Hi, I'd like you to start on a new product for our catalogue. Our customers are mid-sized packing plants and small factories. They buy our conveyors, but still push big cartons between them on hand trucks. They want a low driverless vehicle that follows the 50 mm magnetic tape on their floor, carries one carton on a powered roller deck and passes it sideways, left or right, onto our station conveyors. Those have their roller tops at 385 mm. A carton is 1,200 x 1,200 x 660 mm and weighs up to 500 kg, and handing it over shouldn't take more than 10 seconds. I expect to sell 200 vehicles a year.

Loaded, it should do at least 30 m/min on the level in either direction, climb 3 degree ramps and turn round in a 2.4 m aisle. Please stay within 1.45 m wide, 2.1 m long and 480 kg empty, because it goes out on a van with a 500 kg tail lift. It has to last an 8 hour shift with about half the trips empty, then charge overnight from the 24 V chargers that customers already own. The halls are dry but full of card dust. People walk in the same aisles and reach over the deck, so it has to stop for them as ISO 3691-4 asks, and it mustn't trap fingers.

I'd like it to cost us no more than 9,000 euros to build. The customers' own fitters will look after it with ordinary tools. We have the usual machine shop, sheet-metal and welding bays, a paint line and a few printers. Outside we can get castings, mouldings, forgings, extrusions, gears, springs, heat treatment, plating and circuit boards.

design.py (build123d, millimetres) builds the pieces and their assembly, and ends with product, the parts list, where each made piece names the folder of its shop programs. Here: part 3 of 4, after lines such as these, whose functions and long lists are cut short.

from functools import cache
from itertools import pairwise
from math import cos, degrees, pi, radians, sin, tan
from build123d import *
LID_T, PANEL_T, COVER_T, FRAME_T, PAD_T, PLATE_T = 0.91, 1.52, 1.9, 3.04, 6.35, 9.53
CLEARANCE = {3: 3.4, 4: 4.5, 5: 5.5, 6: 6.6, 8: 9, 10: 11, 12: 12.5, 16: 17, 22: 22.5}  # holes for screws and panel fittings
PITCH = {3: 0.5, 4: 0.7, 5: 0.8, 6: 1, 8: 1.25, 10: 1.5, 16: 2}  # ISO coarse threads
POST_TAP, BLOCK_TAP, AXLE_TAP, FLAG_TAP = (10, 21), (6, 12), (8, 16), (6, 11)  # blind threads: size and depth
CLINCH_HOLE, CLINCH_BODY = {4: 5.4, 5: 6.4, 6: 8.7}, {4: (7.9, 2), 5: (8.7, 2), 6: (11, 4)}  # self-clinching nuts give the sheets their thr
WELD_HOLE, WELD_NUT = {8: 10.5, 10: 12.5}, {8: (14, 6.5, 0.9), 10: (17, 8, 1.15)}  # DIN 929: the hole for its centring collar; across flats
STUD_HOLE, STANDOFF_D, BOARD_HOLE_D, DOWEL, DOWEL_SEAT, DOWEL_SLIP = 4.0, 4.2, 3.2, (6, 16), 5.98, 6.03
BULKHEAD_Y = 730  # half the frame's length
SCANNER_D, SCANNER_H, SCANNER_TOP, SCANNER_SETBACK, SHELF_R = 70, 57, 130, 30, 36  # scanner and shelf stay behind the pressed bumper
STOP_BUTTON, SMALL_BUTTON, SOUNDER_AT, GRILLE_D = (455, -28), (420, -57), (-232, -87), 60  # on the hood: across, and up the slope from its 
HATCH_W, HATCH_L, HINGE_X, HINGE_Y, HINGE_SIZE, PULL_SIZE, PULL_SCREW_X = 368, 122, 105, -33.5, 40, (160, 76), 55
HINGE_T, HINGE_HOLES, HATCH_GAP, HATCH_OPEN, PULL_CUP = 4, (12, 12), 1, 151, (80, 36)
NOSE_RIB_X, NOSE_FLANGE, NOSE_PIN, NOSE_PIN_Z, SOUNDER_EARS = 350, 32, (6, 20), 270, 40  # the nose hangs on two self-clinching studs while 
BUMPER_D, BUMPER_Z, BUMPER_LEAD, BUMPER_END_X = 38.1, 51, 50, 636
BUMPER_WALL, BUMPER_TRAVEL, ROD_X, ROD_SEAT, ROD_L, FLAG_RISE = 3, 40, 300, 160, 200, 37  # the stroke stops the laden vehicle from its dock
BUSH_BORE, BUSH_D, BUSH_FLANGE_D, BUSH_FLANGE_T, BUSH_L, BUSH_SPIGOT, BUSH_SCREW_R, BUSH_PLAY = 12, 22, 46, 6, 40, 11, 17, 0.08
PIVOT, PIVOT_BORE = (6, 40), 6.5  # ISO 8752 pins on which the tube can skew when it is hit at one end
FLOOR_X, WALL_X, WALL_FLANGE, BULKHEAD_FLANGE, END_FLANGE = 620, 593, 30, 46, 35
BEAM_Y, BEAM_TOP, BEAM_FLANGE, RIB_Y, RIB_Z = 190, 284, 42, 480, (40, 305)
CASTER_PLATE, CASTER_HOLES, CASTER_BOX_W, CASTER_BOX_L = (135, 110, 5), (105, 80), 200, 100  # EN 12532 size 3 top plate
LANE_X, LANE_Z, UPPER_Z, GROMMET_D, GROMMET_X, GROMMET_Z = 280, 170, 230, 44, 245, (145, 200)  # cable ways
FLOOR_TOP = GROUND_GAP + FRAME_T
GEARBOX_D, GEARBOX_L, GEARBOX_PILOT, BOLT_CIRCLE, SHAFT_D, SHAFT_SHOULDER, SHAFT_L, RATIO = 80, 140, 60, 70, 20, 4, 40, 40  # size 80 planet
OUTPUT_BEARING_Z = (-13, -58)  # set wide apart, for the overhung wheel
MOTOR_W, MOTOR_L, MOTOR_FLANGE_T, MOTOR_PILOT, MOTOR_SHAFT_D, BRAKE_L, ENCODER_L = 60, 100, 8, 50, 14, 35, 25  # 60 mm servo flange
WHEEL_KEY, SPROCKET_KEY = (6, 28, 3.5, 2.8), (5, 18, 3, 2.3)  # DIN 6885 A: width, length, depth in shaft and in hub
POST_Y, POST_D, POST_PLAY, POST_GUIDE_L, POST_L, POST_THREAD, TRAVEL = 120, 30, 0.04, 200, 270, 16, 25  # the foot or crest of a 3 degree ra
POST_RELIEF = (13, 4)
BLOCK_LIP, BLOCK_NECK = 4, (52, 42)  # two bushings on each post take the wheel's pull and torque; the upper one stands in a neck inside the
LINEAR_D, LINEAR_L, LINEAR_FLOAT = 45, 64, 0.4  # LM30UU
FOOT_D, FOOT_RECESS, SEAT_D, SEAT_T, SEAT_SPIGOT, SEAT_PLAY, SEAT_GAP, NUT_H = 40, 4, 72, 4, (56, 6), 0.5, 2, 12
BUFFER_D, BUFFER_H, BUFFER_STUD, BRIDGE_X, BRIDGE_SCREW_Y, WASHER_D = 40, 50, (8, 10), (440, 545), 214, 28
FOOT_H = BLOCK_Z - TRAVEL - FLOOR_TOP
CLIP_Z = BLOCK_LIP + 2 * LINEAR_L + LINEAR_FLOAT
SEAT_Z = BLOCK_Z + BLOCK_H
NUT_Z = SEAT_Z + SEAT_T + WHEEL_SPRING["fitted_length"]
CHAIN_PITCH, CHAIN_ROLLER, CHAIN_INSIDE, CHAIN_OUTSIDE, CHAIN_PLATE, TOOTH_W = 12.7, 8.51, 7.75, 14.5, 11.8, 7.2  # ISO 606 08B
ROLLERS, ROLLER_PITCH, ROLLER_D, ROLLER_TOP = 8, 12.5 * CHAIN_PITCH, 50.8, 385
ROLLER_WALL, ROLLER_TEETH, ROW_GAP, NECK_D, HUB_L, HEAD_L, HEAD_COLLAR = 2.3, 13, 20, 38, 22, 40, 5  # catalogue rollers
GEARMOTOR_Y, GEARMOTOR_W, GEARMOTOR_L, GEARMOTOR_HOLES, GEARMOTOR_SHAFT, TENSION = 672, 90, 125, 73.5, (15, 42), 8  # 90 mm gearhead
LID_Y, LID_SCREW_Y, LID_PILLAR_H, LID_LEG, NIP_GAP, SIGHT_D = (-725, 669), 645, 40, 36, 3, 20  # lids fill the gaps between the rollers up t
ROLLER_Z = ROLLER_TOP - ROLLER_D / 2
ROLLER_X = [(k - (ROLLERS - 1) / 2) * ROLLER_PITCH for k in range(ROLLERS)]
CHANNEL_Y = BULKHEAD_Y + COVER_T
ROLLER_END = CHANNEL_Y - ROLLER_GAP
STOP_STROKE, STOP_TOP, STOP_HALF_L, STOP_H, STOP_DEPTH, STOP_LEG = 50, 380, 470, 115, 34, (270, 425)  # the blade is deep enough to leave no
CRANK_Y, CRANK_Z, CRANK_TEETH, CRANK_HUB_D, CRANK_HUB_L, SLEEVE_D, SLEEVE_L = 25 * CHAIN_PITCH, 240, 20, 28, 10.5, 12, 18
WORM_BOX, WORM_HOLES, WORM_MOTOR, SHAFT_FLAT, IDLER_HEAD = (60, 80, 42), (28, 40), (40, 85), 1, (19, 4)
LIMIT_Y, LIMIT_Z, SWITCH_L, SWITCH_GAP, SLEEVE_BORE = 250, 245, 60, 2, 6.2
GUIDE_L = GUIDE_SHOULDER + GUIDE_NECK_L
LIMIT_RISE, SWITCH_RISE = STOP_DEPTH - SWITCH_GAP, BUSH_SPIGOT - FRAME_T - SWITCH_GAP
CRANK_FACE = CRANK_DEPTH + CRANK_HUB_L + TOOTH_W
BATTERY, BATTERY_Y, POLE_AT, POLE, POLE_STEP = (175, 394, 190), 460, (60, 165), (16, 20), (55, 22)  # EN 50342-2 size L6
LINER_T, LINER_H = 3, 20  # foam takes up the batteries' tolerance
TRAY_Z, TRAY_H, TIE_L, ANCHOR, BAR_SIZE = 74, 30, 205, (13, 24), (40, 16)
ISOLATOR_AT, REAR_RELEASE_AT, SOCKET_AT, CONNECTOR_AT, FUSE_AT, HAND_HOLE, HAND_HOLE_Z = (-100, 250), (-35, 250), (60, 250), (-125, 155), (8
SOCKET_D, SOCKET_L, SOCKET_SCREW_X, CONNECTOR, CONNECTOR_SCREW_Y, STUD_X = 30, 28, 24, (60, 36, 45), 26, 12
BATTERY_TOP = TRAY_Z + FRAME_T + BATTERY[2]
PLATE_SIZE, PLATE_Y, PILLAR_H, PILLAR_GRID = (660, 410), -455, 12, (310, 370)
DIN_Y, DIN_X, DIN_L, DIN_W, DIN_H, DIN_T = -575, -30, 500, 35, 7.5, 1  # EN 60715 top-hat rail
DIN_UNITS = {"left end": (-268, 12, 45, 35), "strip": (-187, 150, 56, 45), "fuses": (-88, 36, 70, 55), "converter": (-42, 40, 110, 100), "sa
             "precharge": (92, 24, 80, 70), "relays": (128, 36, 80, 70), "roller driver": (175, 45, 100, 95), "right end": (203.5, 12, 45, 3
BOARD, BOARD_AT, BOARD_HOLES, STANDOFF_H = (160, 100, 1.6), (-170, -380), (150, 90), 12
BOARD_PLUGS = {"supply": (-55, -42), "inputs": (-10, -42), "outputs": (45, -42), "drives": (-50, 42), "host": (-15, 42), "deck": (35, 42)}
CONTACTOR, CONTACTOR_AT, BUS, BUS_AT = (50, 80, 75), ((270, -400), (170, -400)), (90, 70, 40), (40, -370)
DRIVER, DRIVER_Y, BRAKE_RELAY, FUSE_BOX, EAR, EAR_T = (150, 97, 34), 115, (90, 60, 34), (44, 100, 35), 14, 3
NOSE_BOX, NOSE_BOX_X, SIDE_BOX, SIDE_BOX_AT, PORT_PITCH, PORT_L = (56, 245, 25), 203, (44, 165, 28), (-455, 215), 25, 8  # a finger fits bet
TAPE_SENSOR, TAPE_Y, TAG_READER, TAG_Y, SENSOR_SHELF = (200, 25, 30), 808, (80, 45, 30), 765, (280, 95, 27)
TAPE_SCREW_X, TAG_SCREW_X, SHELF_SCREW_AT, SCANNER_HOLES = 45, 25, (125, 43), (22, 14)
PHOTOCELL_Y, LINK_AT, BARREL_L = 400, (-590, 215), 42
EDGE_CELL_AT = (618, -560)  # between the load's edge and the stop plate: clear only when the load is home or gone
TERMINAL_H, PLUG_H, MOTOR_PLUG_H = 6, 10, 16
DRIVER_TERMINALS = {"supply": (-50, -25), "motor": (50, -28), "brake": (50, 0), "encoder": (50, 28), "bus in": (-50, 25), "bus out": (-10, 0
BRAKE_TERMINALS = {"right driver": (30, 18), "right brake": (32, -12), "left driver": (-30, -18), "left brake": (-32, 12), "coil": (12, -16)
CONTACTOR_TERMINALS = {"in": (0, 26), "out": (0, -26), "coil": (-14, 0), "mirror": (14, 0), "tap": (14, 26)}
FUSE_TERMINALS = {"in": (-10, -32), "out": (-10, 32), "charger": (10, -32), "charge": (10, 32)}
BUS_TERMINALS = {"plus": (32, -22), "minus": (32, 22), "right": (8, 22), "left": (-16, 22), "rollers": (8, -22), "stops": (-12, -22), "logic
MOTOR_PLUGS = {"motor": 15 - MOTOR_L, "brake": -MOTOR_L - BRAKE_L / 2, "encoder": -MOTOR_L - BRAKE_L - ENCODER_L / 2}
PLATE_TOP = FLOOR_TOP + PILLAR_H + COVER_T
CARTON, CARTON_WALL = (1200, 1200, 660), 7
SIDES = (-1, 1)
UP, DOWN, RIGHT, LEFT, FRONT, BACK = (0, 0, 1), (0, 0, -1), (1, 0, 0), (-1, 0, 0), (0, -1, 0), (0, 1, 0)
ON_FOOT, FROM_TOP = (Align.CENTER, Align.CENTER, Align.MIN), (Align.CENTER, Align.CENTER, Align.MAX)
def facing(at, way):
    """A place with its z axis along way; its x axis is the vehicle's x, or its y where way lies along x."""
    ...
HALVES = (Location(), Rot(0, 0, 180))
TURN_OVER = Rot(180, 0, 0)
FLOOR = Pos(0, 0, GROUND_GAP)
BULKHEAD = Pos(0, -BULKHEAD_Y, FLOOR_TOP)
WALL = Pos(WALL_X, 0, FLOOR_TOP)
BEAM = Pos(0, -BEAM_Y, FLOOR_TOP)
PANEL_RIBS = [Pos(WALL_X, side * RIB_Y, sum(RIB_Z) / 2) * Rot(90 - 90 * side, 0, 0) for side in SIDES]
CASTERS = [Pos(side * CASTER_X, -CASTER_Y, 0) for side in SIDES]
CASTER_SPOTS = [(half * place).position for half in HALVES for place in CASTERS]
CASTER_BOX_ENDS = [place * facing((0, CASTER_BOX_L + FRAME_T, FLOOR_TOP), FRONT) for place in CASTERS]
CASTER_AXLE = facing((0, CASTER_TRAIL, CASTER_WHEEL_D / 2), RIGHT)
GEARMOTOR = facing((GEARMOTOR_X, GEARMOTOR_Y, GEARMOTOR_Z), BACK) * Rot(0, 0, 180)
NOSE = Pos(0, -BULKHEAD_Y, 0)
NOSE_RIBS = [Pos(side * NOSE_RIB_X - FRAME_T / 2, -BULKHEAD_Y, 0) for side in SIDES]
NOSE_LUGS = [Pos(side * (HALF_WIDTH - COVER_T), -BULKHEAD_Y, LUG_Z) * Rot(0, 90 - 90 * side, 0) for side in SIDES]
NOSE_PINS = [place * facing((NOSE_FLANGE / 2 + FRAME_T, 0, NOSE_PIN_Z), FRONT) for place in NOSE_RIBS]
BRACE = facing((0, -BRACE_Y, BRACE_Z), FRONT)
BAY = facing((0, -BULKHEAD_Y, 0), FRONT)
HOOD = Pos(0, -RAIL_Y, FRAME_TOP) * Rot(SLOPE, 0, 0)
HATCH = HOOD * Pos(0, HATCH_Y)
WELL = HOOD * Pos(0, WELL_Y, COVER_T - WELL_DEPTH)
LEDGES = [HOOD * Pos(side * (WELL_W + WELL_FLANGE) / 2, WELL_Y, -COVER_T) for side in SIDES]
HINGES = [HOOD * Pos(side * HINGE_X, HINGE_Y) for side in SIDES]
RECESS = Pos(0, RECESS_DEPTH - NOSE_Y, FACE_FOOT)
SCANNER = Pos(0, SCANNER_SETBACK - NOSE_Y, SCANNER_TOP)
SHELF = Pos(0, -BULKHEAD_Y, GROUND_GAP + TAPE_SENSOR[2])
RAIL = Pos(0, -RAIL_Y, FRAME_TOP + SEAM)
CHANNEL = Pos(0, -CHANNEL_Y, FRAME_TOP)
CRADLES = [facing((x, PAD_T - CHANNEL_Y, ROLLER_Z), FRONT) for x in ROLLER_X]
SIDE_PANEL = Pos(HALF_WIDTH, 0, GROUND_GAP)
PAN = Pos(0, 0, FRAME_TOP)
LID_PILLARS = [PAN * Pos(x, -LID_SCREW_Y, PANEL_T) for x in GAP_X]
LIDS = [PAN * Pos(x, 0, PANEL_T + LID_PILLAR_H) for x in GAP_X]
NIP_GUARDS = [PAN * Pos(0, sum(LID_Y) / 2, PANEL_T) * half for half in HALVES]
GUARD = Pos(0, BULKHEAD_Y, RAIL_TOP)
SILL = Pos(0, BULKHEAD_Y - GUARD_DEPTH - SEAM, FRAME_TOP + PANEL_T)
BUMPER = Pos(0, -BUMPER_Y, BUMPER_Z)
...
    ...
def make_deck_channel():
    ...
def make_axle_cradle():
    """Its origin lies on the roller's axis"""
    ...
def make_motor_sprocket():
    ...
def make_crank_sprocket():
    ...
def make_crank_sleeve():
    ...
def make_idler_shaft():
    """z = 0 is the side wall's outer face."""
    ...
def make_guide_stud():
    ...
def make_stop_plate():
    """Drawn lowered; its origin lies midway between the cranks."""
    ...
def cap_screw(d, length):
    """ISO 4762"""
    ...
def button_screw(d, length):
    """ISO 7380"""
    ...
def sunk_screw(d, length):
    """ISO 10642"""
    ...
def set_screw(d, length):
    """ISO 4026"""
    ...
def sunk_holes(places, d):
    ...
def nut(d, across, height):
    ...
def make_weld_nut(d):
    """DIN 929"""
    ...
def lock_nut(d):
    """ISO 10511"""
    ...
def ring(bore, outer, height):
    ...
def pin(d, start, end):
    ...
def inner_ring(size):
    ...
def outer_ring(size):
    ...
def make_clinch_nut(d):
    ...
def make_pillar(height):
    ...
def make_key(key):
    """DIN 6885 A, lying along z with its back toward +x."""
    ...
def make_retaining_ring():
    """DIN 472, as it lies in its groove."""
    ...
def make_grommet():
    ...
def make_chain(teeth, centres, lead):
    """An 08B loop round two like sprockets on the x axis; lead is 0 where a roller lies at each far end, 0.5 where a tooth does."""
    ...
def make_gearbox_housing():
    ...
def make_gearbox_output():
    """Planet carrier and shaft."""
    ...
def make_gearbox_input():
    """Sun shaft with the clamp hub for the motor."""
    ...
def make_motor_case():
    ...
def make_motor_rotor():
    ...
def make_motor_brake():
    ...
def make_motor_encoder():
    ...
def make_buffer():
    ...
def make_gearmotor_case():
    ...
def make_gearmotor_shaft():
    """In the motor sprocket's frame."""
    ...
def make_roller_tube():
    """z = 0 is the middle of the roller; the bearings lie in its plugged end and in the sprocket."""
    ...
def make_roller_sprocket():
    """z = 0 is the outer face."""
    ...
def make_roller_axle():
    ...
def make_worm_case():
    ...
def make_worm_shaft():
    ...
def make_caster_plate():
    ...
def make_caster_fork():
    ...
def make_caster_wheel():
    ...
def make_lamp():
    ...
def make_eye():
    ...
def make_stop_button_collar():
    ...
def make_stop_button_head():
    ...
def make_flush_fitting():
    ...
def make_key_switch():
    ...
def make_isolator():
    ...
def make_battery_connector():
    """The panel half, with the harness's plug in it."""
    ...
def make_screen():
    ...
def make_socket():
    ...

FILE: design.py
@cache
def make_sounder():
    with BuildPart() as sounder:
        with BuildSketch():
            SlotCenterToCenter(2 * SOUNDER_EARS, 14, rotation=90)
        extrude(amount=-EAR_T)
        Cylinder(GRILLE_D / 2 + 2, 24, align=FROM_TOP)
        blind([Location()], GRILLE_D, 4)
        holes(SOUNDER_STUDS, CLEARANCE[4], SOUNDER)
    return sounder.part


@cache
def make_scanner():
    """Hangs head down: housing, guard ring, and the conical window."""
    r = SCANNER_D / 2
    with BuildPart() as scanner:
        revolve(section((0, 0), (r, 0), (r, -22), (r + 1, -22), (r + 1, -28), (r - 3, -28), (r - 9, -SCANNER_H, 3), (0, -SCANNER_H)), Axis.Z)
        with Locations(facing((0, 0, -SCANNER_H / 2), BACK)):
            Cylinder(7, r + 6, align=ON_FOOT)
        blind([SCANNER.inverse() * place * Pos(0, 0, -FRAME_T) for place in SCANNER_SCREWS], 4, 9)
    return scanner.part


@cache
def make_potted_sensor(size, spacing):
    with BuildPart() as sensor:
        Box(*size, align=FROM_TOP)
        chamfer(sensor.edges().filter_by(Axis.Z), 2)
        blind([Pos(side * spacing, 0) for side in SIDES], 4, 9)
    return sensor.part


@cache
def make_hinge_half(side):
    """side 1 is the fixed leaf with the pin, -1 the flap."""
    knuckle, axis = HINGE_T - 0.2, facing((0, 0, HINGE_T), RIGHT)
    with BuildPart() as half:
        with Locations((0, side * HINGE_SIZE / 4)):
            Box(HINGE_SIZE, HINGE_SIZE / 2, HINGE_T, align=ON_FOOT)
        with Locations(axis):
            Box(2 * HINGE_T + 1, 2 * HINGE_T + 1, HINGE_SIZE, mode=Mode.SUBTRACT)
        for x, width in [(-15, 10), (15, 10)] if side > 0 else [(0, 19.8)]:
            with Locations(axis * Pos(0, 0, x)):
                Cylinder(knuckle, width)
            with Locations((x, side * HINGE_T, 0.6)):
                Box(width, HINGE_T, HINGE_T - 0.6, align=ON_FOOT)
        with Locations(axis):
            Cylinder(1.5 if side > 0 else 1.55, HINGE_SIZE, mode=Mode.ADD if side > 0 else Mode.SUBTRACT)
        sunk_holes([Pos(way * HINGE_HOLES[0], side * HINGE_HOLES[1], HINGE_T) for way in SIDES], 4)
    return half.part


@cache
def make_pull():
    with BuildPart() as pull:
        with BuildSketch():
            Ellipse(PULL_SIZE[0] / 2, PULL_SIZE[1] / 2)
        extrude(amount=EAR_T)
        with BuildSketch():
            SlotOverall(*PULL_CUP)
        extrude(amount=-10)
        with BuildSketch(Plane.XY.offset(EAR_T)):
            SlotOverall(PULL_CUP[0] - 4, PULL_CUP[1] - 4)
        extrude(amount=-11, mode=Mode.SUBTRACT)
        sunk_holes([HATCH.inverse() * place for place in PULL_SCREWS], 4)
    return pull.part


def make_carton():
    with BuildPart() as carton:
        with BuildSketch():
            RectangleRounded(*CARTON[:2], 20)
        extrude(amount=CARTON[2])
        with BuildSketch(Plane.XY.offset(2 * CARTON_WALL)):
            RectangleRounded(CARTON[0] - 2 * CARTON_WALL, CARTON[1] - 2 * CARTON_WALL, 20 - CARTON_WALL)
        extrude(amount=CARTON[2], mode=Mode.SUBTRACT)
    return carton.part


# ---- Bought electrics


def boxed(size, terminals):
    """A unit with two screw ears, and terminals on its top."""
    with BuildPart() as unit:
        Box(*size, align=ON_FOOT)
        chamfer(unit.edges().group_by(Axis.Z)[-1], 2)
        Box(size[0] / 2, size[1] + 2 * EAR, EAR_T, align=ON_FOOT)
        holes(ear_screws(Location(), size), CLEARANCE[4], reach=EAR_T)
        for at in terminals.values():
            with Locations((*at, size[2])):
                Cylinder(6, TERMINAL_H, align=ON_FOOT)
    return unit.part


@cache
def make_battery():
    """Its poles stand in a step along one side."""
    step = BATTERY[2] - POLE_STEP[1]
    with BuildPart() as battery:
        with BuildSketch():
            RectangleRounded(*BATTERY[:2], 8)
        extrude(amount=BATTERY[2])
        chamfer(battery.edges().group_by(Axis.Z)[0], 3)
        with Locations((BATTERY[0] / 2, 0, step)):
            Box(2 * POLE_STEP[0], BATTERY[1], POLE_STEP[1], align=ON_FOOT, mode=Mode.SUBTRACT)
        with Locations(*[(POLE_AT[0], side * POLE_AT[1], step) for side in SIDES]):
            Cylinder(POLE[0] / 2, POLE[1], align=ON_FOOT)
    return battery.part

def make_tray_liner():
    with BuildPart() as liner:
        Box(2 * (BATTERY[0] + LINER_T), BATTERY[1] + 2 * LINER_T, LINER_H, align=FROM_TOP)
        Box(2 * BATTERY[0], BATTERY[1], LINER_H, align=FROM_TOP, mode=Mode.SUBTRACT)
    return liner.part


def make_din_rail():
    lip, base, top = DIN_W / 2, DIN_W / 2 - 4, DIN_H - DIN_T
    with BuildPart() as rail:
        extrude(folded([(-lip, top), (-base, top), (-base, 0), (base, 0), (base, top), (lip, top)], DIN_T, 0.5, Plane.YZ), DIN_L / 2, both=True)
        holes(DIN_SCREWS, CLEARANCE[4], DIN_RAIL)
    return rail.part


def make_din_unit(name):
    """Its foot clips under the rail's lips; a row of screw terminals runs along each top edge."""
    _, width, depth, height = DIN_UNITS[name]
    ways = round(width / 12.5)
    with BuildPart() as unit:
        with Locations((0, 0, DIN_H)):
            Box(width, depth, height, align=ON_FOOT)
            Box(width, DIN_W + 6, 3, align=FROM_TOP)
            Box(width, DIN_W, 1, align=FROM_TOP, mode=Mode.SUBTRACT)
            Box(width, DIN_W - 4, 3, align=FROM_TOP, mode=Mode.SUBTRACT)
        with Locations((0, 0, DIN_H + height)):
            with GridLocations(width / ways, depth - 20, ways, 2):
                Box(9, 12, 2, align=FROM_TOP, mode=Mode.SUBTRACT)
    return unit.part


def nose_port(side, k):
    return Pos(side * PORT_PITCH / 2, (k - 4) * PORT_PITCH, NOSE_BOX[2])


def side_port(k):
    return Pos(0, (k - 2.5) * PORT_PITCH, SIDE_BOX[2])


@cache
def make_nose_box():
    """Two rows of eight ports, and the trunk's socket at their end."""
    with BuildPart() as box:
        add(boxed(NOSE_BOX, {}))
        with Locations(*[nose_port(side, k) for side in SIDES for k in range(8)]):
            Cylinder(7, PORT_L, align=ON_FOOT)
        with Locations(nose_port(0, 8)):
            Cylinder(11, PORT_L, align=ON_FOOT)
    return box.part


@cache
def make_side_box():
    with BuildPart() as box:
        Box(*SIDE_BOX, align=ON_FOOT)
        with Locations(*[side_port(k) for k in range(6)]):
            Cylinder(7, PORT_L, align=ON_FOOT)
        blind([Pos(0, side * (SIDE_BOX[1] / 2 - 15)) * TURN_OVER for side in SIDES], 5, 10)
    return box.part


# ---- Harness

BLACK, RED, GREY, ORANGE, VIOLET = "black rubber", "#b01818 plastic", "#70747a plastic", "#e07818 plastic", "#6a3c9a plastic"


def cable(d, corners, finish=GREY, start="frame"):
    """A cable along corners, bent at 3.4 diameters; its first half moves with the body named in start."""
    points = [Vector(p) for p in corners]
    ways = [(b - a).normalized() for a, b in pairwise(points)]
    through = [(points[0], ways[0])]
    for corner, (come, go) in zip(points[1:], pairwise(ways)):
        reach = max(3.4 * d * tan(radians(come.get_angle(go)) / 2), d)
        through += [(corner - come * reach, come), (corner + go * reach, go)]
    through.append((points[-1], ways[-1]))
    return {"d": d, "finish": finish, "through": [[start if 2 * k < len(through) else "frame", list(p), list(way)] for k, (p, way) in enumerate(through)]}


def lead(place, start, length):
    """The first two corners of a cable that leaves place along its z axis, start from its origin."""
    return [(place * Pos(0, 0, start)).position, (place * Pos(0, 0, start + (length if start > 0 else -length))).position]


def rise(point, z):
    return [Vector(point), Vector(point.X, point.Y, z)]


def hop(a, b, z):
    return rise(a, z) + rise(b, z)[::-1]


def terminal(place, size, terminals, name):
    return (place * Pos(*terminals[name], size[2] + TERMINAL_H)).position


def din(name, way, row):
    """Terminal number way of a unit on the rail; row 1 is the rear row, -1 the front one."""
    x, width, depth, height = DIN_UNITS[name]
    return Vector(x - width / 2 + (way + 0.5) * width / round(width / 12.5), DIN_Y + row * (depth / 2 - 10), PLATE_TOP + DIN_H + height - 2)


def plug(name):
    return (BOARD_PLACE * Pos(*BOARD_PLUGS[name], BOARD[2] + PLUG_H)).position


def down_to(point, z):
    return rise(point, z)[::-1]


def turned(half, corners):
    return [(half * Pos(p)).position for p in corners]


def lane(x, z, start=BEAM_Y + 70, end=-BEAM_Y - 60):
    """Forward through the grommets of the cross beams."""
    return [Vector(x, start, z), Vector(x, end, z)]


def through_bulkhead(k, dx, dz, outside, inside=BULKHEAD_Y - 50):
    """Inward through grommet k of the front bulkhead, off its middle by dx and dz."""
    middle = NOSE_GROMMETS[k].position
    return [Vector(middle.X + dx, -y, middle.Z + dz) for y in (outside, inside)]


def nose_cables(half, front):
    """The fittings of a nose are plugged into its own junction box, on the bench."""
    def to_box(corners, row, k):
        return cable(4, turned(half, corners + lead(NOSE_BOX_PLACE * nose_port(row, k), PORT_L, 22)[::-1]))

    def across(side, y, z):
        """Through a rib, and from the left on behind the scanner box."""
        return [Vector(side * NOSE_RIB_X, -y, z)] + [Vector(-200, -797, 120 + z / 6)] * (side < 0)

    runs = [(lead(SOUNDER, -24, 20) + [Vector(-180, -800, 170)], 1, 0), (lead(SCANNER * facing((0, 0, -SCANNER_H / 2), BACK), SCANNER_D / 2 + 6, 26), -1, 0)]
    for k, side in enumerate(SIDES):
        runs += [(lead(STOP_BUTTONS[k], -BARREL_L, 18) + across(side, 765, 235), 1, (1, 7)[k]), (lead(SMALL_BUTTONS[k], -BARREL_L, 20) + across(side, 780, 210), 1, (2, 6)[k]),
                 (lead(EYES[k], -BARREL_L, 22) + across(side, 770, 175), -1, (2, 6)[k]), (lead(LAMPS[k], -BARREL_L, 22) + across(side, 775, 112), -1, (1, 7)[k])]
    if front:
        runs += [(lead(WELL_SWITCH, -BARREL_L, 18), 1, 3), (lead(WELL_RELEASE, -BARREL_L, 24), 1, 4), (lead(WELL_UNIT, -28, 22), 1, 5)]
    return [to_box(*run) for run in runs]


def end_cables():
    """Each nose's trunk, with a loop that lets the nose be held off to unplug it; and the leads of the sensors that stay on the bulkheads."""
    rear = HALVES[1]
    trunk = lead(NOSE_BOX_PLACE * nose_port(0, 8), PORT_L, 47) + [Vector(220, -772, 90), Vector(-20, -772, 90), Vector(-60, -772, GROMMET_Z[1])] + through_bulkhead(2, 0, 0, 772)
    switches = [lead(BUMPER_SWITCHES[k], SWITCH_RISE - SWITCH_L, 18) + [Vector(side * 250, -799, BUMPER_Z + FLAG_RISE)] + through_bulkhead(k, side * 5, -12, 760) for k, side in enumerate(SIDES)]
    tape, tag = (lead(SHELF * Pos(0, BULKHEAD_Y - y, -size[2] / 2) * Rot(0, side * 90, 0), size[0] / 2, 240 - size[0] / 2) + through_bulkhead(k, -side * 5, -12, y, 670)
                 for k, (side, y, size) in enumerate(zip(SIDES, (TAPE_Y, TAG_Y), (TAPE_SENSOR, TAG_READER))))
    low = GROMMET_Z[0] - 12
    return [
        cable(10, trunk + down_to(din("strip", 2, -1), GROMMET_Z[1])),
        cable(4, switches[0] + down_to(din("strip", 0, -1), low)),
        cable(4, tape + down_to(din("strip", 1, -1), low)),
        cable(4, switches[1] + [Vector(-205, -680, low)] + down_to(din("strip", 4, -1), low)),
        cable(4, tag + [Vector(-190, -670, low)] + down_to(din("strip", 5, -1), low)),
        cable(10, turned(rear, trunk) + lane(LANE_X, UPPER_Z + 7, 560) + down_to(din("strip", 0, 1), UPPER_Z + 7)),
        cable(4, turned(rear, switches[0]) + lane(LANE_X + 9, UPPER_Z - 5, 540) + down_to(din("strip", 3, 1), UPPER_Z - 5)),
        cable(4, turned(rear, tape) + lane(LANE_X - 9, UPPER_Z - 5, 540) + down_to(din("strip", 8, 1), UPPER_Z - 5)),
        cable(4, turned(rear, switches[1]) + lane(-LANE_X - 7, UPPER_Z, 540) + down_to(din("strip", 1, 1), UPPER_Z)),
    ]


def side_cables(half, carrier):
    """The sensors of one side, into its junction box; the three leads of its drive motor, in slack arches; and its driver's brake output."""
    runs = [(lead(LIMIT_SWITCHES[0], LIMIT_RISE - SWITCH_L, 32), 0), (lead(LIMIT_SWITCHES[1], LIMIT_RISE - SWITCH_L, 32), 1), (lead(LINK, -BARREL_L, 78), 2),
            (lead(PHOTOCELLS[1], -BARREL_L, 27) + [Vector(WALL_X - 67, EDGE_CELL_AT[1], 252)], 4), (lead(PHOTOCELLS[0], -BARREL_L, 20), 5)]
    driver, relay = (lambda name: terminal(DRIVER_PLACE, DRIVER, DRIVER_TERMINALS, name)), (lambda name: terminal(BRAKE_RELAY_PLACE, BRAKE_RELAY, BRAKE_TERMINALS, name))
    arches = (("motor", driver("motor"), 9, 235, ORANGE), ("brake", relay("right brake"), 5, 210, BLACK), ("encoder", driver("encoder"), 6, 190, VIOLET))
    return [*[cable(4, turned(half, corners + lead(SIDE_BOX_PLACE * side_port(k), PORT_L, 28)[::-1])) for corners, k in runs],
            *[cable(d, turned(half, hop((MOTOR * Pos(0, MOTOR_W / 2 + MOTOR_PLUG_H, MOTOR_PLUGS[name])).position, end, z)), finish, carrier) for name, end, d, z, finish in arches],
            cable(5, turned(half, hop(driver("brake"), relay("right driver"), 105)), BLACK)]


def drawer_cables():
    """These stay in the drawer; their lugs lie flat on the studs behind its front."""
    pole = lambda k, side: (BATTERIES[k] * Pos(POLE_AT[0], side * (POLE_AT[1] + POLE[0] / 2), BATTERY[2] - 10)).position
    fuse, stud = (lambda name: terminal(FUSE_PLACE, FUSE_BOX, FUSE_TERMINALS, name)), (lambda place, side: (place * Pos(side * STUD_X, 0, -BARREL_L)).position)
    along = lambda point, y: [point, Vector(point.X, y, point.Z)]
    isolator_in, isolator_out, plus, minus = stud(ISOLATOR, 1), stud(ISOLATOR, -1), stud(CONNECTOR_PLACE, 1), stud(CONNECTOR_PLACE, -1)
    pilots = lambda x: lead(CONNECTOR_PLACE * Pos(x, 12), TERMINAL_H - BARREL_L, 22)[::-1]
    return [
        cable(8, along(pole(0, -1), BEAM_Y + 48) + along(pole(1, 1), BEAM_Y + 48)[::-1], RED),  # the batteries in series
        cable(8, along(pole(1, -1), fuse("in").Y) + [fuse("in")], RED),
        cable(8, [fuse("out"), isolator_in], RED),
        cable(8, [isolator_out, plus], RED),
        cable(8, along(pole(0, 1), minus.Y) + [minus], BLACK),
        cable(5, lead(SOCKET * Pos(6, 0), -SOCKET_L, 26) + [fuse("charger")], RED),
        cable(5, hop(fuse("charge"), plus, 100), RED),
        cable(5, lead(SOCKET * Pos(-6, 0), -SOCKET_L, 24) + [Vector(minus.X, minus.Y - 8, 200), minus], BLACK),
        cable(4, lead(SOCKET * Pos(0, -8), -SOCKET_L, 24) + pilots(22)),
        cable(4, lead(REAR_RELEASE, -BARREL_L, 17) + pilots(0)),
    ]


def main_cables():
    """Power runs through the lower grommets on the right, signals through the upper ones and on the left, the drivers' cables through the middle."""
    here, rear = HALVES
    bus, relay = (lambda name: terminal(BUS_PLACE, BUS, BUS_TERMINALS, name)), (lambda name: terminal(BRAKE_RELAY_PLACE, BRAKE_RELAY, BRAKE_TERMINALS, name))
    contactor = lambda k, name: terminal(CONTACTORS[k], CONTACTOR, CONTACTOR_TERMINALS, name)
    driver = lambda k, name: terminal(HALVES[k] * DRIVER_PLACE, DRIVER, DRIVER_TERMINALS, name)
    middle = lambda x, z: lane(x, z, -BEAM_Y - 50, -BEAM_Y + 25)

    def from_drawer(dx, dz, y):
        return turned(rear, [Vector(CONNECTOR_AT[0] - CONNECTOR[0] / 2, -y, GROMMET_Z[0] + dz), *through_bulkhead(0, dx, dz, y)])

    side_trunk = lambda half: lead(half * SIDE_BOX_PLACE * side_port(3), PORT_L, 200)
    stop_motor = lead(WORM * facing((0, 0, -WORM_BOX[2] / 2), FRONT), WORM_BOX[1] / 2 + WORM_MOTOR[1], 30) + [Vector(400, -CRANK_Y, 85)]
    return [
        cable(8, from_drawer(-6, 9, 768) + lane(LANE_X + 8, LANE_Z + 5, 560) + down_to(contactor(0, "in"), LANE_Z + 5), RED),
        cable(8, from_drawer(7, 0, 768) + lane(LANE_X - 8, LANE_Z + 5, 560) + down_to(bus("minus"), LANE_Z + 5), BLACK),
        cable(5, from_drawer(-8, -2, 755) + lane(LANE_X, UPPER_Z - 10, 520) + down_to(din("strip", 10, 1), UPPER_Z - 10)),  # charger's pilot and rear brake release
        cable(8, hop(contactor(0, "out"), contactor(1, "in"), 170), RED),
        cable(8, hop(contactor(1, "out"), bus("plus"), 170), RED),
        cable(10, rise(bus("right"), LANE_Z + 6) + lane(8, LANE_Z + 6, -BEAM_Y - 60, -BEAM_Y + 60) + down_to(driver(0, "supply"), LANE_Z + 6), BLACK),
        cable(10, rise(bus("left"), LANE_Z + 6) + lane(-7, LANE_Z + 6, -BEAM_Y - 60, -BEAM_Y + 40) + down_to(driver(1, "supply"), LANE_Z + 6), BLACK),
        cable(7, hop(bus("rollers"), din("roller driver", 0, 1), 200), BLACK),
        cable(7, hop(bus("stops"), din("relays", 2, 1), 190), BLACK),
        cable(7, lead(GEARMOTOR, -GEARMOTOR_L, 50) + lane(LANE_X, LANE_Z - 9, 330) + [Vector(LANE_X - 60, -320, 205)] + down_to(din("roller driver", 3, 1), 205), ORANGE),
        cable(6, stop_motor + [Vector(380, -400, 250)] + down_to(din("relays", 2, -1), 250), ORANGE),
        cable(6, turned(rear, stop_motor) + lane(-LANE_X + 7, UPPER_Z, CRANK_Y) + [Vector(-150, -350, 260)] + down_to(din("relays", 0, -1), 260), ORANGE),
        cable(8, hop(contactor(0, "tap"), din("fuses", 0, 1), 245), RED),
        cable(5, hop(din("fuses", 0, -1), din("converter", 0, -1), 180), RED),
        cable(5, hop(din("fuses", 1, -1), din("precharge", 0, -1), 215), RED),
        cable(4, hop(din("fuses", 2, -1), din("strip", 11, -1), 140), RED),  # for the brake release
        cable(5, hop(din("precharge", 0, 1), bus("precharge"), 150), RED),
        cable(5, hop(bus("logic"), din("converter", 2, 1), 185), BLACK),
        cable(5, hop(din("converter", 0, 1), din("strip", 11, 1), 190), RED),
        cable(5, hop(din("strip", 4, 1), plug("supply"), 130), RED),
        cable(7, hop(din("strip", 6, 1), plug("inputs"), 140)),
        cable(7, hop(din("strip", 9, 1), plug("outputs"), 140)),
        cable(5, hop(plug("host"), din("strip", 5, 1), 165), VIOLET),
        cable(5, hop(plug("deck") - Vector(10, 0), din("roller driver", 1, 1), 275)),
        cable(5, hop(plug("deck") + Vector(10, 0), din("relays", 0, 1), 205)),
        cable(5, rise(plug("drives"), LANE_Z - 9) + middle(0, LANE_Z - 9) + down_to(driver(1, "bus in"), LANE_Z - 9), VIOLET),
        cable(5, hop(driver(1, "bus out"), driver(0, "bus in"), 120), VIOLET),
        cable(10, hop(din("strip", 9, -1), din("safety", 0, -1), 205)),
        cable(4, hop(din("safety", 6, -1), din("precharge", 1, -1), 190)),
        *[cable(4, hop(din("safety", 2 + k, 1), contactor(k, "coil"), 262 + 8 * k)) for k in (0, 1)],
        *[cable(4, hop(din("safety", 4 + k, 1), contactor(k, "mirror"), 280 + 8 * k)) for k in (0, 1)],
        cable(4, rise(din("safety", 0, 1), 195) + middle(-9, LANE_Z - 7) + down_to(driver(1, "safe off"), LANE_Z - 7)),
        cable(4, hop(driver(1, "safe off out"), driver(0, "safe off"), 135)),
        cable(4, rise(din("safety", 1, 1), 195) + middle(9, LANE_Z - 7) + down_to(relay("coil"), LANE_Z - 7)),
        cable(5, rise(din("strip", 7, -1), LANE_Z - 2) + middle(0, LANE_Z - 2) + down_to(relay("release"), LANE_Z - 2), BLACK),
        cable(8, side_trunk(here) + [Vector(200, -500, 298)] + down_to(din("strip", 7, 1), 298)),
        cable(8, side_trunk(rear) + lane(-LANE_X, LANE_Z, 300) + down_to(din("strip", 2, 1), LANE_Z)),
    ]


def at(places, piece):
    return [place * piece for place in places]


def both(places, piece):
    return at(twice(places), piece)


def behind(places, depth):
    """The places of nuts on the far side of what is depth thick."""
    return [place * Pos(0, 0, -depth) * TURN_OVER for place in places]


def raised(places, z):
    return [place * Pos(0, 0, z) for place in places]


def clinch_nuts():
    """Every self-clinching nut, as its sheet, its size and its place."""
    rows = [("Floor plate-1", 5, PILLARS, FRAME_T), ("Floor plate-1", 4, twice(DRIVER_SCREWS) + BRAKE_RELAY_SCREWS, EAR_T + FRAME_T),
            ("Electrical plate-1", 4, DIN_SCREWS, DIN_T + COVER_T), ("Electrical plate-1", 4, SWITCHGEAR_SCREWS, EAR_T + COVER_T),
            ("Control panel-1", 4, SCREEN_SCREWS, EAR_T + COVER_T), ("Charge panel-1", 4, SOCKET_SCREWS + CONNECTOR_SCREWS + FUSE_SCREWS, EAR_T + FRAME_T)]
    for n, half in enumerate(HALVES, 1):
        own = [(f"Bulkhead-{n}", 5, BULKHEAD_PANEL_SCREWS, PANEL_T + FRAME_T), (f"Bulkhead-{n}", 5, SHELF_SCREWS, 2 * FRAME_T), (f"Bulkhead-{n}", 6, BAY_SCREWS, FRAME_T),
               (f"Side wall-{n}", 5, WALL_PAN_SCREWS, PANEL_T + FRAME_T), (f"Deck channel-{n}", 6, RAIL_SCREWS, COVER_T + FRAME_T),
               (("Front pan-1", "Rear pan-1")[n - 1], 5, LID_PILLARS, PANEL_T), (f"Nose brace-{n}", 4, NOSE_BOX_SCREWS, EAR_T + FRAME_T),
               (f"Scanner box-{n}", 5, BRACKET_SCREWS, FRAME_T + COVER_T), (f"Hood-{n}", 4, LEAF_SCREWS, HINGE_T + COVER_T),
               (f"Hatch-{n}", 4, FLAP_SCREWS, HINGE_T + COVER_T), (f"Hatch-{n}", 4, PULL_SCREWS, EAR_T + COVER_T)]
        for k in (0, 1):
            own += [(f"Panel rib-{2 * n - 1 + k}", 5, PANEL_SCREWS[4 * k:4 * k + 2], PANEL_T + FRAME_T), (f"Nose lug-{2 * n - 1 + k}", 6, CHEEK_SCREWS[2 * k:2 * k + 2], COVER_T + FRAME_T)]
        rows += [(sheet, d, [half * place for place in places], depth) for sheet, d, places, depth in own]
    return [(sheet, d, place) for sheet, d, places, depth in rows for place in behind(places, depth)]


if __name__ == "__main__":
    HERE, REAR = HALVES
    panel_nut, thin_nut, switch_nut, washer = nut(22, 27, 5), nut(16, 24, 8), nut(12, 18, 6), make_end_washer()
    gearbox_bearings, caster_places = [MODULE * Pos(0, 0, z) for z in OUTPUT_BEARING_Z], [Pos(spot) for spot in CASTER_SPOTS]
    link = lambda k: facing(((ROLLER_X[k] + ROLLER_X[k + 1]) / 2, ROW_Y[k % 2], ROLLER_Z), BACK)
    clinched = {d: [(sheet, place) for sheet, size, place in clinch_nuts() if size == d] for d in CLINCH_HOLE}
    on_rail = lambda name: Pos(DIN_UNITS[name][0], DIN_Y, PLATE_TOP) * make_din_unit(name)

    assembly = Compound(children=[
        FLOOR * make_floor(),  # Floor plate-1
        *both([BULKHEAD], make_bulkhead()),  # Bulkhead
        *both([WALL], make_side_wall()),  # Side wall
        *both([BEAM], make_cross_beam()),  # Cross beam
        *both(PANEL_RIBS, make_panel_rib()),  # Panel rib
        *both(raised(CASTERS, FLOOR_TOP), make_caster_box()),  # Caster box
        *both(CASTER_BOX_ENDS, make_caster_box_end()),  # Caster box end
        GEARMOTOR * make_motor_wall(),  # Motor wall-1
        *at(RUNNERS, make_drawer_runner()),  # Drawer runner
        *both(NOSE_LUGS, make_nose_lug()),  # Nose lug
        *both(raised(NOSE_PINS, -FRAME_T), ring(0, *NOSE_PIN)),  # Nose pin
        *both(behind(CASTER_SCREWS, CASTER_PLATE[2] + PAD_T), make_weld_nut(10)),  # Caster nut
        *both(behind(DECK_SCREWS, 2 * FRAME_T), make_weld_nut(10)),  # Deck nut
        *both(behind(BRIDGE_SCREWS, PLATE_T + FRAME_T), make_weld_nut(8)),  # Bridge nut
        *[place * make_clinch_nut(4) for _, place in clinched[4]],  # Clinch nut M4
        *[place * make_clinch_nut(5) for _, place in clinched[5]],  # Clinch nut M5
        *[place * make_clinch_nut(6) for _, place in clinched[6]],  # Clinch nut M6
        *both(GROMMETS + NOSE_GROMMETS, make_grommet()),  # Grommet
        BAY * make_bay_cover(),  # Bay cover-1
        *at(raised(BAY_SCREWS, PANEL_T) + [REAR * place for place in raised(BAY_SCREWS, FRAME_T)], cap_screw(6, 12)),  # Bay screw

        *at(caster_places, make_caster_plate()),  # Caster plate
        *at(caster_places, make_caster_fork()),  # Caster fork
        *at([place * CASTER_AXLE for place in caster_places], make_caster_wheel()),  # Caster wheel
        *both(CASTER_SCREWS, cap_screw(10, 20)),  # Caster screw

        *both([MODULE], make_motor_plate()),  # Motor plate
        *both(BLOCKS, make_guide_block()),  # Guide block
        *both(raised(BLOCKS, BLOCK_LIP) + raised(BLOCKS, BLOCK_LIP + LINEAR_L), ring(POST_D, LINEAR_D, LINEAR_L)),  # Linear bearing
        *both(raised(BLOCKS, CLIP_Z), make_retaining_ring()),  # Retaining ring
        *both(raised(DOWELS, -DOWEL[1] / 2), pin(DOWEL[0], 0, DOWEL[1])),  # Dowel
        *both(BLOCK_SCREW_PLACES, cap_screw(6, 20)),  # Block screw
        *both([MODULE], make_gearbox_housing()),  # Gearbox housing
        *both([MODULE], make_gearbox_output()),  # Gearbox output
        *both([MODULE], make_gearbox_input()),  # Gearbox sun
        *both([MODULE * CLAMP_SCREW], cap_screw(4, 12)),  # Clamp screw
        *both(gearbox_bearings, outer_ring(6205)),  # Output bearing outer
        *both(gearbox_bearings, inner_ring(6205)),  # Output bearing inner
        *both(GEARBOX_SCREWS, button_screw(6, 20)),  # Gearbox screw
        *both([MOTOR], make_motor_case()),  # Motor case
        *both(raised([MOTOR], -82), ring(31, 52, 62)),  # Motor stator
        *both([MOTOR], make_motor_rotor()),  # Motor rotor
        *both(raised([MOTOR], -12), outer_ring(6202)),  # Front rotor bearing outer
        *both(raised([MOTOR], -12), inner_ring(6202)),  # Front rotor bearing inner
        *both(raised([MOTOR], -99), outer_ring(6200)),  # Rear rotor bearing outer
        *both(raised([MOTOR], -99), inner_ring(6200)),  # Rear rotor bearing inner
        *both([MOTOR], make_motor_brake()),  # Motor brake
        *both([MOTOR], make_motor_encoder()),  # Motor encoder
        *both(MOTOR_SCREWS, cap_screw(5, 16)),  # Motor screw
        *both([MODULE * WHEEL_KEY_SEAT], make_key(WHEEL_KEY)),  # Wheel key
        *both([WHEEL], make_wheel_hub()),  # Wheel hub
        *both([WHEEL], make_tread()),  # Tread
        *both([WHEEL] + raised(GUIDES, GUIDE_L) + behind(GUIDES, FRAME_T), washer),  # End washer
        *both(raised([WHEEL], FRAME_T), cap_screw(6, 16)),  # Wheel screw
        *both(raised(POSTS, FLOOR_TOP), make_post_foot()),  # Post foot
        *both(raised(POSTS, FLOOR_TOP + FOOT_H - FOOT_RECESS), make_post()),  # Post
        *both(POST_SCREWS, button_screw(10, 25)),  # Post screw
        *both(raised(POSTS, SEAT_Z), make_spring_seat()),  # Spring seat
        *both(raised(POSTS, SEAT_Z + SEAT_T), make_wheel_spring()),  # Wheel spring
        *both(raised(POSTS, NUT_Z), make_preload_nut()),  # Preload nut
        *both(raised(POSTS, NUT_Z + NUT_H) + raised(POSTS, BEAM_TOP - 8) + raised(POSTS, BEAM_TOP + PLATE_T), thin_nut),  # Post nut
        *both([BRIDGE], make_bridge()),  # Bridge
        *both([BUFFER], make_buffer()),  # Buffer
        *both(BRIDGE_SCREWS, cap_screw(8, 20)),  # Bridge screw

        *both([*BUMPER_BUSHES, IDLER_BUSH], make_flange_bush()),  # Flange bush
        *both(BUSH_SCREWS, cap_screw(5, 16)),  # Bush screw

        *both(behind(BUSH_SCREWS, BUSH_FLANGE_T + FRAME_T), lock_nut(5)),  # Bush nut
        *both([BUMPER], make_bumper_tube()),  # Bumper tube
        *both(BUMPER_ENDS, make_bumper_cap()),  # Bumper cap
        *both([BUMPER], make_bumper_apron()),  # Bumper apron
        *both(RODS, make_bumper_rod()),  # Bumper rod
        *both(raised(PIVOTS, -PIVOT[1] / 2), ring(3.6, *PIVOT)),  # Bumper pin
        *both(raised(BUMPER_BUSHES, BUSH_L), make_bumper_spring()),  # Bumper spring
        *both(RODS, make_flag()),  # Flag
        *both(behind(RODS, FRAME_T), cap_screw(6, 12)),  # Flag screw
        *both(raised(BUMPER_SWITCHES, SWITCH_RISE), pin(12, -SWITCH_L, 0)),  # Bumper switch
        *both(raised(LIMIT_SWITCHES, LIMIT_RISE), pin(12, -SWITCH_L, 0)),  # Inductive switch
        *both(BUMPER_SWITCHES + LIMIT_SWITCHES + behind(BUMPER_SWITCHES + LIMIT_SWITCHES, FRAME_T), switch_nut),  # Switch nut

        *both([WORM], make_worm_case()),  # Stop motor
        *both([WORM], make_worm_shaft()),  # Stop motor shaft
        *both(WORM_SCREWS, button_screw(5, 10)),  # Stop motor screw
        *both([STOP * Pos(CRANK_Y, 0)], make_idler_shaft()),  # Idler shaft
        *both(CRANKS, make_crank_sprocket()),  # Crank sprocket
        *both([crank * CRANK_SET_SCREW * Pos(0, 0, BUSH_BORE / 2 - SHAFT_FLAT + 8 - CRANK_HUB_D / 2) for crank in CRANKS], set_screw(5, 8)),  # Crank set screw
        *both(raised([STOP], CRANK_FACE - TOOTH_W / 2), make_chain(CRANK_TEETH, 2 * CRANK_Y, 0)),  # Stop chain
        *both(CRANK_PINS, make_crank_sleeve()),  # Crank sleeve
        *both(raised(CRANK_PINS, SLEEVE_L), cap_screw(6, 25)),  # Crank screw
        *both(GUIDES, make_guide_stud()),  # Guide stud
        *both(raised([STOP], STOP_DEPTH), make_stop_plate()),  # Stop plate
        *both(raised(GUIDES, GUIDE_L + FRAME_T), cap_screw(6, 60)),  # Guide screw
        *both(behind(GUIDES, 2 * FRAME_T), lock_nut(6)),  # Guide nut

        *both([CHANNEL], make_deck_channel()),  # Deck channel
        *both(DECK_SCREWS, cap_screw(10, 16)),  # Deck screw
        *both(CRADLES, make_axle_cradle()),  # Axle cradle
        *at(ROLLER_AXES, make_roller_tube()),  # Roller tube
        *at(raised(ROLLER_AXES, ROLLER_END), make_roller_sprocket()),  # Roller sprocket
        *at(ROLLER_AXES, make_roller_axle()),  # Roller axle
        *both(AXLE_SCREWS, cap_screw(8, 16)),  # Axle screw
        *at([link(k) for k in range(0, ROLLERS - 1, 2)], make_chain(ROLLER_TEETH, ROLLER_PITCH, 0)),  # Outer chain
        *at([link(k) for k in range(1, ROLLERS - 1, 2)] + [MOTOR_CHAIN], make_chain(ROLLER_TEETH, ROLLER_PITCH, 0.5)),  # Inner chain
        GEARMOTOR * make_gearmotor_case(),  # Roller motor-1
        MOTOR_SPROCKET * make_gearmotor_shaft(),  # Roller motor shaft-1
        MOTOR_SPROCKET * SPROCKET_KEY_SEAT * make_key(SPROCKET_KEY),  # Sprocket key-1
        MOTOR_SPROCKET * make_motor_sprocket(),  # Motor sprocket-1
        MOTOR_SPROCKET * SPROCKET_KEY_SEAT * Pos(SPROCKET_KEY[0] + 8, 0, TOOTH_W / 2) * Rot(0, 90, 0) * set_screw(5, 8),  # Sprocket set screw-1
        *at(GEARMOTOR_SCREWS, ring(8.4, 16, 1.6)),  # Roller motor washer
        *at(raised(GEARMOTOR_SCREWS, 1.6), cap_screw(8, 20)),  # Roller motor screw
        PAN * make_front_pan(),  # Front pan-1
        REAR * PAN * make_rear_pan(),  # Rear pan-1
        SILL * make_guard_sill(),  # Guard sill-1
        *at(NIP_GUARDS, make_nip_guard()),  # Nip guard
        *both(raised(PAN_SCREWS, PANEL_T), button_screw(5, 10)),  # Pan screw
        *both(LID_PILLARS, make_pillar(LID_PILLAR_H)),  # Lid pillar
        *at(LIDS[1:-1], make_service_lid()),  # Service lid
        *at([LIDS[0], LIDS[-1]], make_outer_lid()),  # Outer lid
        *both(raised(LID_PILLARS, LID_PILLAR_H + LID_T), button_screw(5, 6)),  # Lid screw

        *both([NOSE], make_nose_face()),  # Nose face
        *both([HOOD], make_hood()),  # Hood
        *both(NOSE_RIBS, make_nose_rib()),  # Nose rib
        *both([RECESS], make_scanner_box()),  # Scanner box
        *both([BRACE], make_nose_brace()),  # Nose brace
        WELL * make_control_panel(),  # Control panel-1
        *at([REAR * place for place in LEDGES], make_hatch_ledge()),  # Hatch ledge
        *both(CHEEK_SCREWS, button_screw(6, 12)),  # Nose screw
        *both([HATCH], make_hatch()),  # Hatch
        *both(HINGES, make_hinge_half(1)),  # Hinge leaf
        *both(HINGES, make_hinge_half(-1)),  # Hinge flap
        *both([HATCH], make_pull()),  # Hatch pull
        *both(LEAF_SCREWS + FLAP_SCREWS + PULL_SCREWS, sunk_screw(4, 8)),  # Hatch screw
        *both([RAIL], make_rail()),  # Rail
        GUARD * make_chain_guard(),  # Chain guard-1
        *at(RAIL_SCREWS + [REAR * place for place in raised(RAIL_SCREWS, PANEL_T)], button_screw(6, 12)),  # Rail screw
        *both([SIDE_PANEL], make_side_panel()),  # Side panel
        *both(PANEL_SCREWS, button_screw(5, 8)),  # Panel screw

        *both(LAMPS, make_lamp()),  # Lamp
        *both(EYES, make_eye()),  # Corner sensor
        *both(behind(EYES, COVER_T), switch_nut),  # Corner sensor nut
        *both(STOP_BUTTONS, make_stop_button_collar()),  # Stop button
        *both(STOP_BUTTONS, make_stop_button_head()),  # Stop button head
        *both(SMALL_BUTTONS, make_flush_fitting()),  # Push button
        WELL_SWITCH * make_key_switch(),  # Key switch-1
        *at([WELL_RELEASE, REAR_RELEASE], make_key_switch()),  # Brake release
        ISOLATOR * make_isolator(),  # Isolator-1
        *both(PHOTOCELLS, make_flush_fitting()),  # Load photocell
        *both([LINK], make_flush_fitting()),  # Station link
        *both(behind(LAMPS + STOP_BUTTONS + SMALL_BUTTONS, COVER_T) + behind([*PHOTOCELLS, LINK], PANEL_T), panel_nut),  # Panel nut
        *at(behind([WELL_SWITCH, WELL_RELEASE], COVER_T) + behind([REAR_RELEASE], FRAME_T) + [ISOLATOR], panel_nut),  # Switch panel nut
        WELL_UNIT * make_screen(),  # Touch panel-1
        SOCKET * make_socket(),  # Charging socket-1
        CONNECTOR_PLACE * make_battery_connector(),  # Battery connector-1
        *at(SCREEN_SCREWS + SOCKET_SCREWS + CONNECTOR_SCREWS + FUSE_SCREWS, button_screw(4, 8)),  # Unit screw
        *both([SOUNDER], make_sounder()),  # Sounder
        *both(SOUNDER_STUDS, ring(0, STUD_HOLE, 10)),  # Sounder stud
        *both(raised(SOUNDER_STUDS, COVER_T + EAR_T), lock_nut(4)),  # Sounder nut
        *both([SCANNER], make_scanner()),  # Scanner
        *both([SCANNER], make_scanner_bracket()),  # Scanner bracket
        *both(SCANNER_SCREWS, button_screw(4, 10)),  # Scanner screw
        *both(BRACKET_SCREWS, button_screw(5, 8)),  # Scanner bracket screw
        *both([SHELF], make_sensor_bracket()),  # Sensor bracket
        *both(SHELF_SCREWS, button_screw(5, 10)),  # Sensor bracket screw
        *both([SHELF * Pos(0, BULKHEAD_Y - TAPE_Y)], make_potted_sensor(TAPE_SENSOR, TAPE_SCREW_X)),  # Tape sensor
        SHELF * Pos(0, BULKHEAD_Y - TAG_Y) * make_potted_sensor(TAG_READER, TAG_SCREW_X),  # Tag reader-1
        *at(twice(TAPE_SCREWS) + TAG_SCREWS, button_screw(4, 10)),  # Sensor screw
        *both([NOSE_BOX_PLACE], make_nose_box()),  # Nose junction box
        *both([SIDE_BOX_PLACE], make_side_box()),  # Side junction box
        *both(NOSE_BOX_SCREWS, button_screw(4, 8)),  # Nose box screw
        *both(SIDE_BOX_SCREWS, button_screw(5, 10)),  # Junction box screw

        TRAY * make_battery_tray(),  # Battery tray-1
        TRAY_STOP * make_tray_stop(),  # Tray stop-1
        DRAWER * make_charge_panel(),  # Charge panel-1
        *at(TIES, nut(8, *ANCHOR)),  # Tie anchor
        TRAY * Pos(0, 0, TRAY_H - 2) * make_tray_liner(),  # Tray liner-1
        *at(BATTERIES, make_battery()),  # Battery
        Pos(0, BATTERY_Y, BATTERY_TOP) * make_battery_bar(),  # Battery bar-1
        *at(raised(TIES, TIE_L), pin(8, -TIE_L, 0)),  # Battery tie
        *at(raised(TIES, BATTERY_TOP + COVER_T - TIES[0].position.Z), lock_nut(8)),  # Tie nut
        FUSE_PLACE * boxed(FUSE_BOX, FUSE_TERMINALS),  # Main fuse-1
        *both([DRIVER_PLACE], boxed(DRIVER, DRIVER_TERMINALS)),  # Servo driver
        BRAKE_RELAY_PLACE * boxed(BRAKE_RELAY, BRAKE_TERMINALS),  # Brake relay-1
        *at(PILLARS, make_pillar(PILLAR_H)),  # Pillar
        PLATE * make_electrical_plate(),  # Electrical plate-1
        *at(raised(PILLARS, PILLAR_H + COVER_T), button_screw(5, 8)),  # Plate screw
        *at(CONTACTORS, boxed(CONTACTOR, CONTACTOR_TERMINALS)),  # Contactor
        BUS_PLACE * boxed(BUS, BUS_TERMINALS),  # Distribution block-1
        *at(SWITCHGEAR_SCREWS + DIN_SCREWS + twice(DRIVER_SCREWS) + BRAKE_RELAY_SCREWS, button_screw(4, 8)),  # Gear screw
        DIN_RAIL * make_din_rail(),  # Mounting rail-1
        on_rail("strip"),  # Terminal strip-1
        on_rail("fuses"),  # Fuse terminals-1
        on_rail("converter"),  # Converter-1
        on_rail("safety"),  # Safety relay-1
        on_rail("precharge"),  # Precharge relay-1
        on_rail("relays"),  # Stop relays-1
        on_rail("roller driver"),  # Roller driver-1
        *[on_rail(name) for name in ("left end", "right end")],  # Rail end stop
        *at(raised(BOARD_SCREWS, -BOARD[2] - STANDOFF_H), ring(3, STANDOFF_D, STANDOFF_H)),  # Standoff
        BOARD_PLACE * make_controller_board(),  # Controller board-1
        *at(BOARD_SCREWS, button_screw(3, 6)),  # Board screw

        Pos(0, 0, ROLLER_TOP) * make_carton(),  # Carton-1
    ])

    def copies(piece, *numbers):
        return [f"{piece}-{n}" for n in numbers]

    def made(name, material, finish, **more):
        return {name: {"folder": name.lower().replace(" ", "_"), "material": material, "finish": finish, **more}}

    def thread(d, start, end, male=False, pitch=None):
        return {"male": male, "d": d, "pitch": pitch or PITCH[d], "from": list(start), "to": list(end)}

    def taps(points, d, z, depth):
        return [thread(d, (*p, z), (*p, z + depth)) for p in points]

    def unit(name, finish, grams, material="steel", **more):
        return {"bought": name, "finish": finish, "material": material, "grams": grams, **more}

    def fitting(name, finish, grams, d=22, pitch=1.5):
        return unit(name, finish, grams, "PC", threads=[thread(d, (0, 0, 0), (0, 0, -20), True, pitch)])

    def threaded_steel(name, d, start, end):
        return {"bought": name, "finish": "steel", "material": "steel", "threads": [thread(d, (0, 0, start), (0, 0, end))]}

    def weld_nut(d):
        return threaded_steel(f"hexagon weld nut DIN 929 M{d}", d, -WELD_NUT[d][2], WELD_NUT[d][1])

    def pillar(height, grams):
        return unit(f"hexagon spacer M5 x {height}, male and female", "brass", grams, "brass", threads=[thread(5, (0, 0, 0), (0, 0, -6), True), *taps([(0, 0)], 5, height, -9)])

    PAINT, FRAME_PAINT, BLACK_PAINT, ZINC = "#dc3a10 paint", "dark grey paint", "black paint", "zinc steel"
    MILD, SHEET, FREE, C45 = "mild steel S235", "steel DC01", "free-cutting steel 11SMnPb30", "steel C45"
    GEARBOX = "planetary gearbox, size 80, two stages, 40:1, 110 N m, for wheel loads to 3000 N, sealed 6205 output bearings"
    SERVO = "brushless servo motor 60 mm, 24 V 400 W 3000 rpm, with spring brake and 2500 line encoder"
    CASTER, HINGE = "swivel caster, 100 mm crowned polyurethane wheel, 300 kg", "butt hinge 40 x 40, chromed zinc"
    ROLLER_MOTOR, STOP_MOTOR = "brushless gear motor 24 V 120 W, 40:1, 75 rpm, Hall feedback", "self-locking worm gear motor 24 V 20 W, 20 rpm"
    STOP_BUTTON_UNIT = "emergency stop button M22, two NC contacts, 24 V 3 A"
    ROLLER = "conveyor roller 50.8, zinc-plated, sealed ball bearings, double 08B sprocket with 13 teeth, 15 mm axle with flats and M8 ends"
    panel_nut_unit = unit("panel nut M22 x 1.5", "nickel", 8, "brass", threads=[thread(22, (0, 0, 0), (0, 0, 5), pitch=1.5)])

    pieces = {}
    for name in ("Floor plate", "Bulkhead", "Side wall", "Cross beam", "Panel rib", "Caster box", "Caster box end", "Motor wall", "Drawer runner", "Nose lug",
                 "Battery tray", "Tray stop", "Charge panel", "Deck channel", "Axle cradle"):
        pieces |= made(name, MILD, FRAME_PAINT)
    for name in ("Nose face", "Hood", "Scanner box", "Control panel", "Hatch ledge", "Hatch", "Rail", "Side panel"):
        pieces |= made(name, SHEET, PAINT)
    for name in ("Nose rib", "Nose brace", "Scanner bracket", "Bumper tube", "Bumper cap", "Bumper apron", "Stop plate"):
        pieces |= made(name, MILD, PAINT)
    for name in ("Front pan", "Rear pan", "Service lid", "Outer lid", "Nip guard", "Guard sill", "Chain guard", "Bay cover"):
        pieces |= made(name, SHEET, BLACK_PAINT)
    for name in ("Motor plate", "Bridge", "End washer", "Flag", "Battery bar", "Wheel hub"):
        pieces |= made(name, MILD, ZINC)
    for name in ("Post foot", "Spring seat", "Guide stud"):
        pieces |= made(name, FREE, ZINC)
    for name in ("Motor sprocket", "Crank sprocket", "Idler shaft"):
        pieces |= made(name, C45, "blackened steel")
    pieces |= (made("Post", "bearing steel 100Cr6", "steel", threads=[thread(POST_THREAD, (0, 0, POST_GUIDE_L + POST_RELIEF[1]), (0, 0, POST_L), True)])
               | made("Preload nut", FREE, ZINC, threads=[thread(POST_THREAD, (0, 0, -SEAT_SPIGOT[1]), (0, 0, NUT_H))])
               | made("Bumper rod", "alloy steel 42CrMo4", ZINC) | made("Guide block", "aluminium 6061-T6", "aluminium") | made("Sensor bracket", "aluminium 5052-H32", "aluminium")
               | made("Flange bush", "phosphor bronze", "bronze") | made("Crank sleeve", "phosphor bronze", "bronze")
               | made("Wheel spring", "spring steel", "blackened steel") | made("Bumper spring", "spring steel", "blackened steel")
               | made("Tread", "rubber", "#8a3a1c plastic") | made("Electrical plate", "galvanised steel DX51D", ZINC) | made("Controller board", "FR4", "green plastic"))
    standard = {
        "ISO4762 M4x12": ["Clamp screw"], "ISO4762 M5x16": ["Motor screw", "Bush screw"], "ISO4762 M6x12": ["Flag screw", "Bay screw"], "ISO4762 M6x16": ["Wheel screw"],
        "ISO4762 M6x20": ["Block screw"], "ISO4762 M6x25": ["Crank screw"], "ISO4762 M6x60": ["Guide screw"], "ISO4762 M8x16": ["Axle screw"],
        "ISO4762 M8x20": ["Roller motor screw", "Bridge screw"], "ISO4762 M10x16": ["Deck screw"], "ISO4762 M10x20": ["Caster screw"],
        "ISO7380 M3x6": ["Board screw"], "ISO7380 M4x8": ["Unit screw", "Gear screw", "Nose box screw"], "ISO7380 M4x10": ["Scanner screw", "Sensor screw"], "ISO7380 M5x6": ["Lid screw"],
        "ISO7380 M5x8": ["Panel screw", "Scanner bracket screw", "Plate screw"], "ISO7380 M5x10": ["Pan screw", "Stop motor screw", "Junction box screw", "Sensor bracket screw"],
        "ISO7380 M6x12": ["Rail screw", "Nose screw"], "ISO7380 M6x20": ["Gearbox screw"], "ISO7380 M10x25": ["Post screw"], "ISO10642 M4x8": ["Hatch screw"],
        "ISO4026 M5x8": ["Crank set screw", "Sprocket set screw"], "ISO10511 M4": ["Sounder nut"], "ISO10511 M5": ["Bush nut"], "ISO4035 M16": ["Post nut"], "ISO4035 M12x1": ["Switch nut", "Corner sensor nut"],
        "ISO10511 M6": ["Guide nut"], "ISO10511 M8": ["Tie nut"], "ISO7089 M8": ["Roller motor washer"], "ISO2338 6x16": ["Dowel"], f"ROD M8x{TIE_L}": ["Battery tie"],
        **{f"CLINCH M{d}": [f"Clinch nut M{d}"] for d in CLINCH_HOLE}, "STUD M4x10": ["Sounder stud"], "STUD M6x20": ["Nose pin"], "STANDOFF M3x12": ["Standoff"],
    }
    pieces |= {name: {"bought": size} for size, names in standard.items() for name in names}
    pieces |= {
        "Caster nut": weld_nut(10), "Deck nut": weld_nut(10), "Bridge nut": weld_nut(8), "Tie anchor": threaded_steel("coupling nut DIN 6334 M8", 8, 0, ANCHOR[1]),
        "Panel nut": panel_nut_unit, "Switch panel nut": panel_nut_unit,
        "Grommet": unit("grommet for a 44 mm hole", BLACK, 8, "rubber"),
        "Pillar": pillar(PILLAR_H, 5), "Lid pillar": pillar(LID_PILLAR_H, 18),
        "Wheel key": unit("parallel key DIN 6885 A 6 x 6 x 28", "steel", 8), "Sprocket key": unit("parallel key DIN 6885 A 5 x 5 x 18", "steel", 3),
        "Linear bearing": unit("linear ball bushing LM30UU", "steel", 270), "Bumper pin": unit("slotted spring pin ISO 8752 6 x 40", "blackened steel", 5),
        "Retaining ring": unit("internal retaining ring DIN 472 45 x 1.75", "blackened steel", 6, "spring steel", flexible=True),
        "Tray liner": unit("self-adhesive EPDM foam strip 20 x 3", BLACK, 12, "foam"),
        "Buffer": unit("rubber buffer 40 x 50 with M8 x 10 stud", BLACK, 95, "rubber", threads=[thread(BUFFER_STUD[0], (0, 0, 0), (0, 0, BUFFER_STUD[1]), True)]),
        "Roller tube": unit(ROLLER, ZINC, 4100), "Roller sprocket": unit(ROLLER, ZINC, 480),
        "Roller axle": unit(ROLLER, ZINC, 2030, threads=[thread(AXLE_TAP[0], (0, 0, side * CHANNEL_Y), (0, 0, side * (CHANNEL_Y - AXLE_TAP[1]))) for side in SIDES]),
        "Caster plate": unit(CASTER, ZINC, 750), "Caster fork": unit(CASTER, ZINC, 600), "Caster wheel": unit(CASTER, "#8a3a1c plastic", 650, "polyurethane"),
        "Gearbox housing": unit(GEARBOX, "aluminium", 1950, threads=taps(BOLT_SQUARE, 6, 0, -14) + taps(BOLT_SQUARE, 5, -GEARBOX_L, 12)),
        "Gearbox output": unit(GEARBOX, "steel", 870, threads=taps([(0, 0)], 6, SHAFT_L - 0.5, -16)), "Gearbox sun": unit(GEARBOX, "steel", 150, threads=[thread(4, (CLAMP_SCREW * Pos(0, 0, -5)).position, (CLAMP_SCREW * Pos(0, 0, -13)).position)]),
